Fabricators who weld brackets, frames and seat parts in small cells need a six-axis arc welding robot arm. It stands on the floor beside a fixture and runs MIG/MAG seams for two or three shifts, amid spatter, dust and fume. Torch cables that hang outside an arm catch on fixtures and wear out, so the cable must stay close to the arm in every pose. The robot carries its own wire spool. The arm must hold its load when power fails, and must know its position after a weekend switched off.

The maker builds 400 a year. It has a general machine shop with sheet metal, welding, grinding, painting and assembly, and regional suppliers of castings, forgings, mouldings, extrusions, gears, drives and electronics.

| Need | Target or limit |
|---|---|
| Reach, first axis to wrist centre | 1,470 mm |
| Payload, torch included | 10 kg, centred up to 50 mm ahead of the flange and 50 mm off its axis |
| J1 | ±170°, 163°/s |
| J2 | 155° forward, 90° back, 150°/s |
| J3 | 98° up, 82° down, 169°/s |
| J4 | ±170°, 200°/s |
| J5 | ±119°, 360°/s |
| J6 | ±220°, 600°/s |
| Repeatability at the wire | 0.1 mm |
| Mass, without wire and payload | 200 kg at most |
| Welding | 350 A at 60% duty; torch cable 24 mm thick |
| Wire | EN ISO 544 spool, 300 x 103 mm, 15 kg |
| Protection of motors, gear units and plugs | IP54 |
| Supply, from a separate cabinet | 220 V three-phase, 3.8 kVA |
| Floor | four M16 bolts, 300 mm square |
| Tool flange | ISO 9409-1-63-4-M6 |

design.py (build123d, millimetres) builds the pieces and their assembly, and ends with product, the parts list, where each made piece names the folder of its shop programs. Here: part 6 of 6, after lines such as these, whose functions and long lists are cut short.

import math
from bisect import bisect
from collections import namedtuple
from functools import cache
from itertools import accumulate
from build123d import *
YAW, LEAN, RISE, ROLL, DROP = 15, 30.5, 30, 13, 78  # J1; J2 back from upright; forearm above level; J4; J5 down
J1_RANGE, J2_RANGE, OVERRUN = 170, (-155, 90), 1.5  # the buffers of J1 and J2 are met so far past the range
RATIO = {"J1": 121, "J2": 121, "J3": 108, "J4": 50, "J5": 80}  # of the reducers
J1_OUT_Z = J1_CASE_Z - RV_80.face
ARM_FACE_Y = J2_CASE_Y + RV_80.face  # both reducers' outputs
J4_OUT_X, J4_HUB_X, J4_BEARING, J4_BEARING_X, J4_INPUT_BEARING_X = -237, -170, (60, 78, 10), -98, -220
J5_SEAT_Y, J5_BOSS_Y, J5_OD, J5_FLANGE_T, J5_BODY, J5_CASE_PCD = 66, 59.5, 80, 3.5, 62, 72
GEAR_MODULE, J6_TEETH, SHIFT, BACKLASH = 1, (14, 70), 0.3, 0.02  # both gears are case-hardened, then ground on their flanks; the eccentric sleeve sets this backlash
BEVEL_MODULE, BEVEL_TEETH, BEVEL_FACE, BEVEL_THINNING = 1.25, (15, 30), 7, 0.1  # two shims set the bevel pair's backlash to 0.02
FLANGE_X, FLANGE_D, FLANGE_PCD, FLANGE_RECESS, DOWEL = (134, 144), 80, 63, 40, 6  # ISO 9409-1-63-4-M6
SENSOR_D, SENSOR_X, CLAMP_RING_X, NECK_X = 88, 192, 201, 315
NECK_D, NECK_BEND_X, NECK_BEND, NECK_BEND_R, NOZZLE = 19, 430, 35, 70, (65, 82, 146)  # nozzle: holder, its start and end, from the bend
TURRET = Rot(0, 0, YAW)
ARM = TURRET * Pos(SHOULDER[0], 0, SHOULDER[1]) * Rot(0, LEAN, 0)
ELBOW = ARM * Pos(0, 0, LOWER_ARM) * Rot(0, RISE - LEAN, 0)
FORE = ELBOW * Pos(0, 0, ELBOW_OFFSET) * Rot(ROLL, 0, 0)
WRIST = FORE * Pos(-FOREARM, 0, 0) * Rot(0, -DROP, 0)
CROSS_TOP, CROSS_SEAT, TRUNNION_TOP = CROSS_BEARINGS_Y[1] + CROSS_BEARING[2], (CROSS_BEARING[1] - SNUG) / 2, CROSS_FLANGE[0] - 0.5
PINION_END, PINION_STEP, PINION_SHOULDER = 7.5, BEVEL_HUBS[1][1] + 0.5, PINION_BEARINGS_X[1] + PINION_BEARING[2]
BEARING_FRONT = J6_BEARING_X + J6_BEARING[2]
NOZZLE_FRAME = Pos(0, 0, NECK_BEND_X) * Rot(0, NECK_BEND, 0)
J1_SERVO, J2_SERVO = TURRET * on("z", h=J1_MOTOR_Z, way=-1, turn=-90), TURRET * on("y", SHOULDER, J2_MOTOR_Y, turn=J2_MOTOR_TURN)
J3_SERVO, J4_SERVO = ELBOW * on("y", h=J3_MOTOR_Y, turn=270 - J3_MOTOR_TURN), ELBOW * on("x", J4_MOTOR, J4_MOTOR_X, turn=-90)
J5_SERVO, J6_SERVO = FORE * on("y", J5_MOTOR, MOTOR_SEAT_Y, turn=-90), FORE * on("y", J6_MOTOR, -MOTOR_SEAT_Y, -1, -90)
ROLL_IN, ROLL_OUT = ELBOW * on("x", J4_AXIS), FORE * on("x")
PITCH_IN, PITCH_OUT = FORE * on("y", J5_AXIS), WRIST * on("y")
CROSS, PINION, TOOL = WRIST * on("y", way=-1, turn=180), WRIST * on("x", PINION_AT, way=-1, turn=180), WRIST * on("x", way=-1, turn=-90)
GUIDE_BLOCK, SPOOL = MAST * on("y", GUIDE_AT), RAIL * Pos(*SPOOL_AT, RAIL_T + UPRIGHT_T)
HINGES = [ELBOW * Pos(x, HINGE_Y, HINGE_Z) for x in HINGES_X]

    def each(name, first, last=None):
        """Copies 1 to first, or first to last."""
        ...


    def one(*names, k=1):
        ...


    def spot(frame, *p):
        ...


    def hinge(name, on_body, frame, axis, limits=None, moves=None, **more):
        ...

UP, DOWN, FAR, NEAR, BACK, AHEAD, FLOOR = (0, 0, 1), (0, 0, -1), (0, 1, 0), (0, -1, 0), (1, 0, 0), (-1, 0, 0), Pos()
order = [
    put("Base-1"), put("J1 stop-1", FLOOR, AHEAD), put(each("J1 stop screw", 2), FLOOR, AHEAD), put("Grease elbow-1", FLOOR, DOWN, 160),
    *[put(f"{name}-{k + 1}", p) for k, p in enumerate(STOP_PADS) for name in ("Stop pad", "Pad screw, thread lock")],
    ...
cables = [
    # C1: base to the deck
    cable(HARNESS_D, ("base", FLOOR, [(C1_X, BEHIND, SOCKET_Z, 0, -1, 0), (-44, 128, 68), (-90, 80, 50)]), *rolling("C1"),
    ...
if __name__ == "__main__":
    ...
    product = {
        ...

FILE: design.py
        # The ranges of J1 to J6 are the controller's; the buffered stops of J1 to J3 lie 1 to 3 degrees beyond them and so aren't under "stops"
        # Each range is that of one axis alone; the controller has to bar the poses in which the arm would meet its own base
        "joints": [
            hinge("J1", "base", TURRET * Pos(0, 0, J1_OUT_Z), UP, [-J1_RANGE - YAW, J1_RANGE - YAW], "turret"),
            hinge("J2", "turret", ARM * Pos(0, ARM_FACE_Y, 0), FAR, [end - LEAN for end in J2_RANGE], "lower arm"),
            hinge("J3", "lower arm", ELBOW * Pos(0, ARM_FACE_Y, 0), FAR, [-82 - RISE + LEAN, 98 - RISE + LEAN], "elbow"),
            hinge("J4", "elbow", FORE * Pos(J4_OUT_X, 0, 0), BACK, [-170 - ROLL, 170 - ROLL], "forearm"),
            hinge("J5", "forearm", WRIST, FAR, [-119 + DROP, 119 + DROP], "wrist"),
            hinge("J6", "wrist", TOOL * Pos(0, 0, BEARING_FRONT), UP, [-220, 220], "flange"),
            hinge("J1 rotor", "turret", J1_SERVO, DOWN), hinge("J2 rotor", "turret", J2_SERVO, UP), hinge("J3 rotor", "elbow", J3_SERVO, UP),
            hinge("J4 shaft", "elbow", ROLL_IN * Pos(0, 0, J4_HUB_X), UP), hinge("J4 rotor", "elbow", J4_SERVO, UP),
            hinge("J5 input", "forearm", PITCH_IN * Pos(0, 0, J5_SEAT_Y), UP), hinge("J5 rotor", "forearm", J5_SERVO, UP),
            hinge("pinion shaft", "wrist", PINION * Pos(0, 0, PINION_SHOULDER), UP), hinge("cross shaft", "wrist", CROSS * Pos(0, 0, CROSS_TOP), UP), hinge("J6 rotor", "forearm", J6_SERVO, UP),
            hinge("spool hub", "turret", SPOOL, UP, holds_by=one("Spool hub", "Spool spindle")),
            # The magnetic catch also holds the door while it is shut
            hinge("feeder door", "elbow", HINGES[0], AHEAD, [0, 180], holds_by=one("Door hinge leaf", "Case hinge leaf"))],
        "stops": [{"joint": "feeder door", "at": 0, "between": one("Feeder door", "Feeder case")}, {"joint": "feeder door", "at": 180, "between": one("Door hinge leaf", "Case hinge leaf")}],
        "couples": [
            {"follows": "J1 rotor", "drive": "J1", "ratio": -RATIO["J1"], "between": one("Main reducer input gear", "Main reducer output"), "unit": True},
            {"follows": "J2 rotor", "drive": "J2", "ratio": RATIO["J2"], "between": one("Main reducer input gear", "Main reducer output", k=2), "unit": True},
            {"follows": "J3 rotor", "drive": "J3", "ratio": -RATIO["J3"], "between": one("J3 reducer input gear", "J3 reducer output"), "unit": True},
            {"follows": "J4 shaft", "drive": "J4", "ratio": -RATIO["J4"], "between": one("J4 wave generator", "J4 flexspline"), "unit": True},
            {"follows": "J4 rotor", "drive": "J4 shaft", "between": one("J4 motor pulley", "J4 pulley"), "belt": "J4 belt-1"},
            {"follows": "J5 input", "drive": "J5", "ratio": -RATIO["J5"], "between": one("J5 wave generator", "J5 flexspline"), "unit": True},
            {"follows": "J5 rotor", "drive": "J5 input", "between": one("J5 motor pulley", "J5 pulley"), "belt": "J5 belt-1"},
            {"follows": "pinion shaft", "drive": "J6", "ratio": -J6_TEETH[1] / J6_TEETH[0], "between": one("Pinion shaft", "Ring gear")},
            # The cross shaft lies on J5's axis, so a turn of J5 also turns the J6 rotor, four to one; these couples leave that out
            {"follows": "cross shaft", "drive": "pinion shaft", "ratio": -BEVEL_TEETH[1] / BEVEL_TEETH[0], "between": one("Bevel pinion", "Bevel wheel")},
            {"follows": "J6 rotor", "drive": "cross shaft", "between": one("J6 motor pulley", "J6 pulley"), "belt": "J6 belt-1"}],
        # The peak torques are the limits that the controller sets, to spare reducers and gears.
        "drives": [
            {"joint": "J1", "by": one("Main motor stator", "Main motor rotor"), "rated": 784, "peak": 1960, "speed": 163, "brake": True},
            {"joint": "J2", "by": one("Main motor stator", "Main motor rotor", k=2), "rated": 784, "peak": 1960, "speed": 150, "brake": True},
            {"joint": "J3", "by": one("J3 motor stator", "J3 motor rotor"), "rated": 245, "peak": 612, "speed": 169, "brake": True},
            {"joint": "J4", "by": one("J4 motor stator", "J4 motor rotor"), "rated": 70, "peak": 210, "speed": 200, "brake": True},
            {"joint": "J5", "by": one("Wrist motor stator", "Wrist motor rotor"), "rated": 27, "peak": 56, "speed": 360, "brake": True},
            {"joint": "J6", "by": one("Wrist motor stator", "Wrist motor rotor", k=2), "rated": 11, "peak": 30, "speed": 600, "brake": True, "with": "J5"}],
        "tools": [{"on": "Tool flange-1", "at": spot(TOOL, 0, 0, FLANGE_X[1]), "payload_kg": 10}],
        "cables": cables,
        "order": order,
        "show": [{"move": {"J1": -35, "J2": -55, "J3": 10, "J4": -13, "J5": 45}, "seconds": 1.5}, {"move": {"J1": -35, "J2": -68, "J3": 8, "J4": 12, "J5": 52, "J6": -60}, "seconds": 0.8},
                 {"move": {"J1": 5, "J2": -68, "J3": 8, "J4": -38, "J5": 52, "J6": 60}, "seconds": 2.2, "steady": True}, {"move": {"J1": 30, "J2": -35, "J3": 25, "J4": 40, "J5": 125, "J6": 170}, "seconds": 1.2},
                 {"move": {"J1": 0, "J2": 0, "J3": 0, "J4": 0, "J5": 0, "J6": 0}, "seconds": 1.3}],
        "stands": False,
        "mounted": one("Base") + each("Floor bolt", 4),
        # IP54 holds for motors, reducers and plugs, with the lids bedded in sealant; the harness ring, the wrist motors' room and the feeder are open to the air
        "spec": {"grams": 174000, "volts": 220, "watts": 3800, "ip": 54, "mates": [["Base-1", "holes 300"], ["Tool flange-1", "PCD 63"]],
                 "flows": [{"of": "argon", "bar": 0.2, "in": spot(TOOL, 0, 0, NECK_X), "out": spot(TOOL * NOZZLE_FRAME, 5.7, 0, NOZZLE[2] - 12), "bore": 1.5}]},
    }
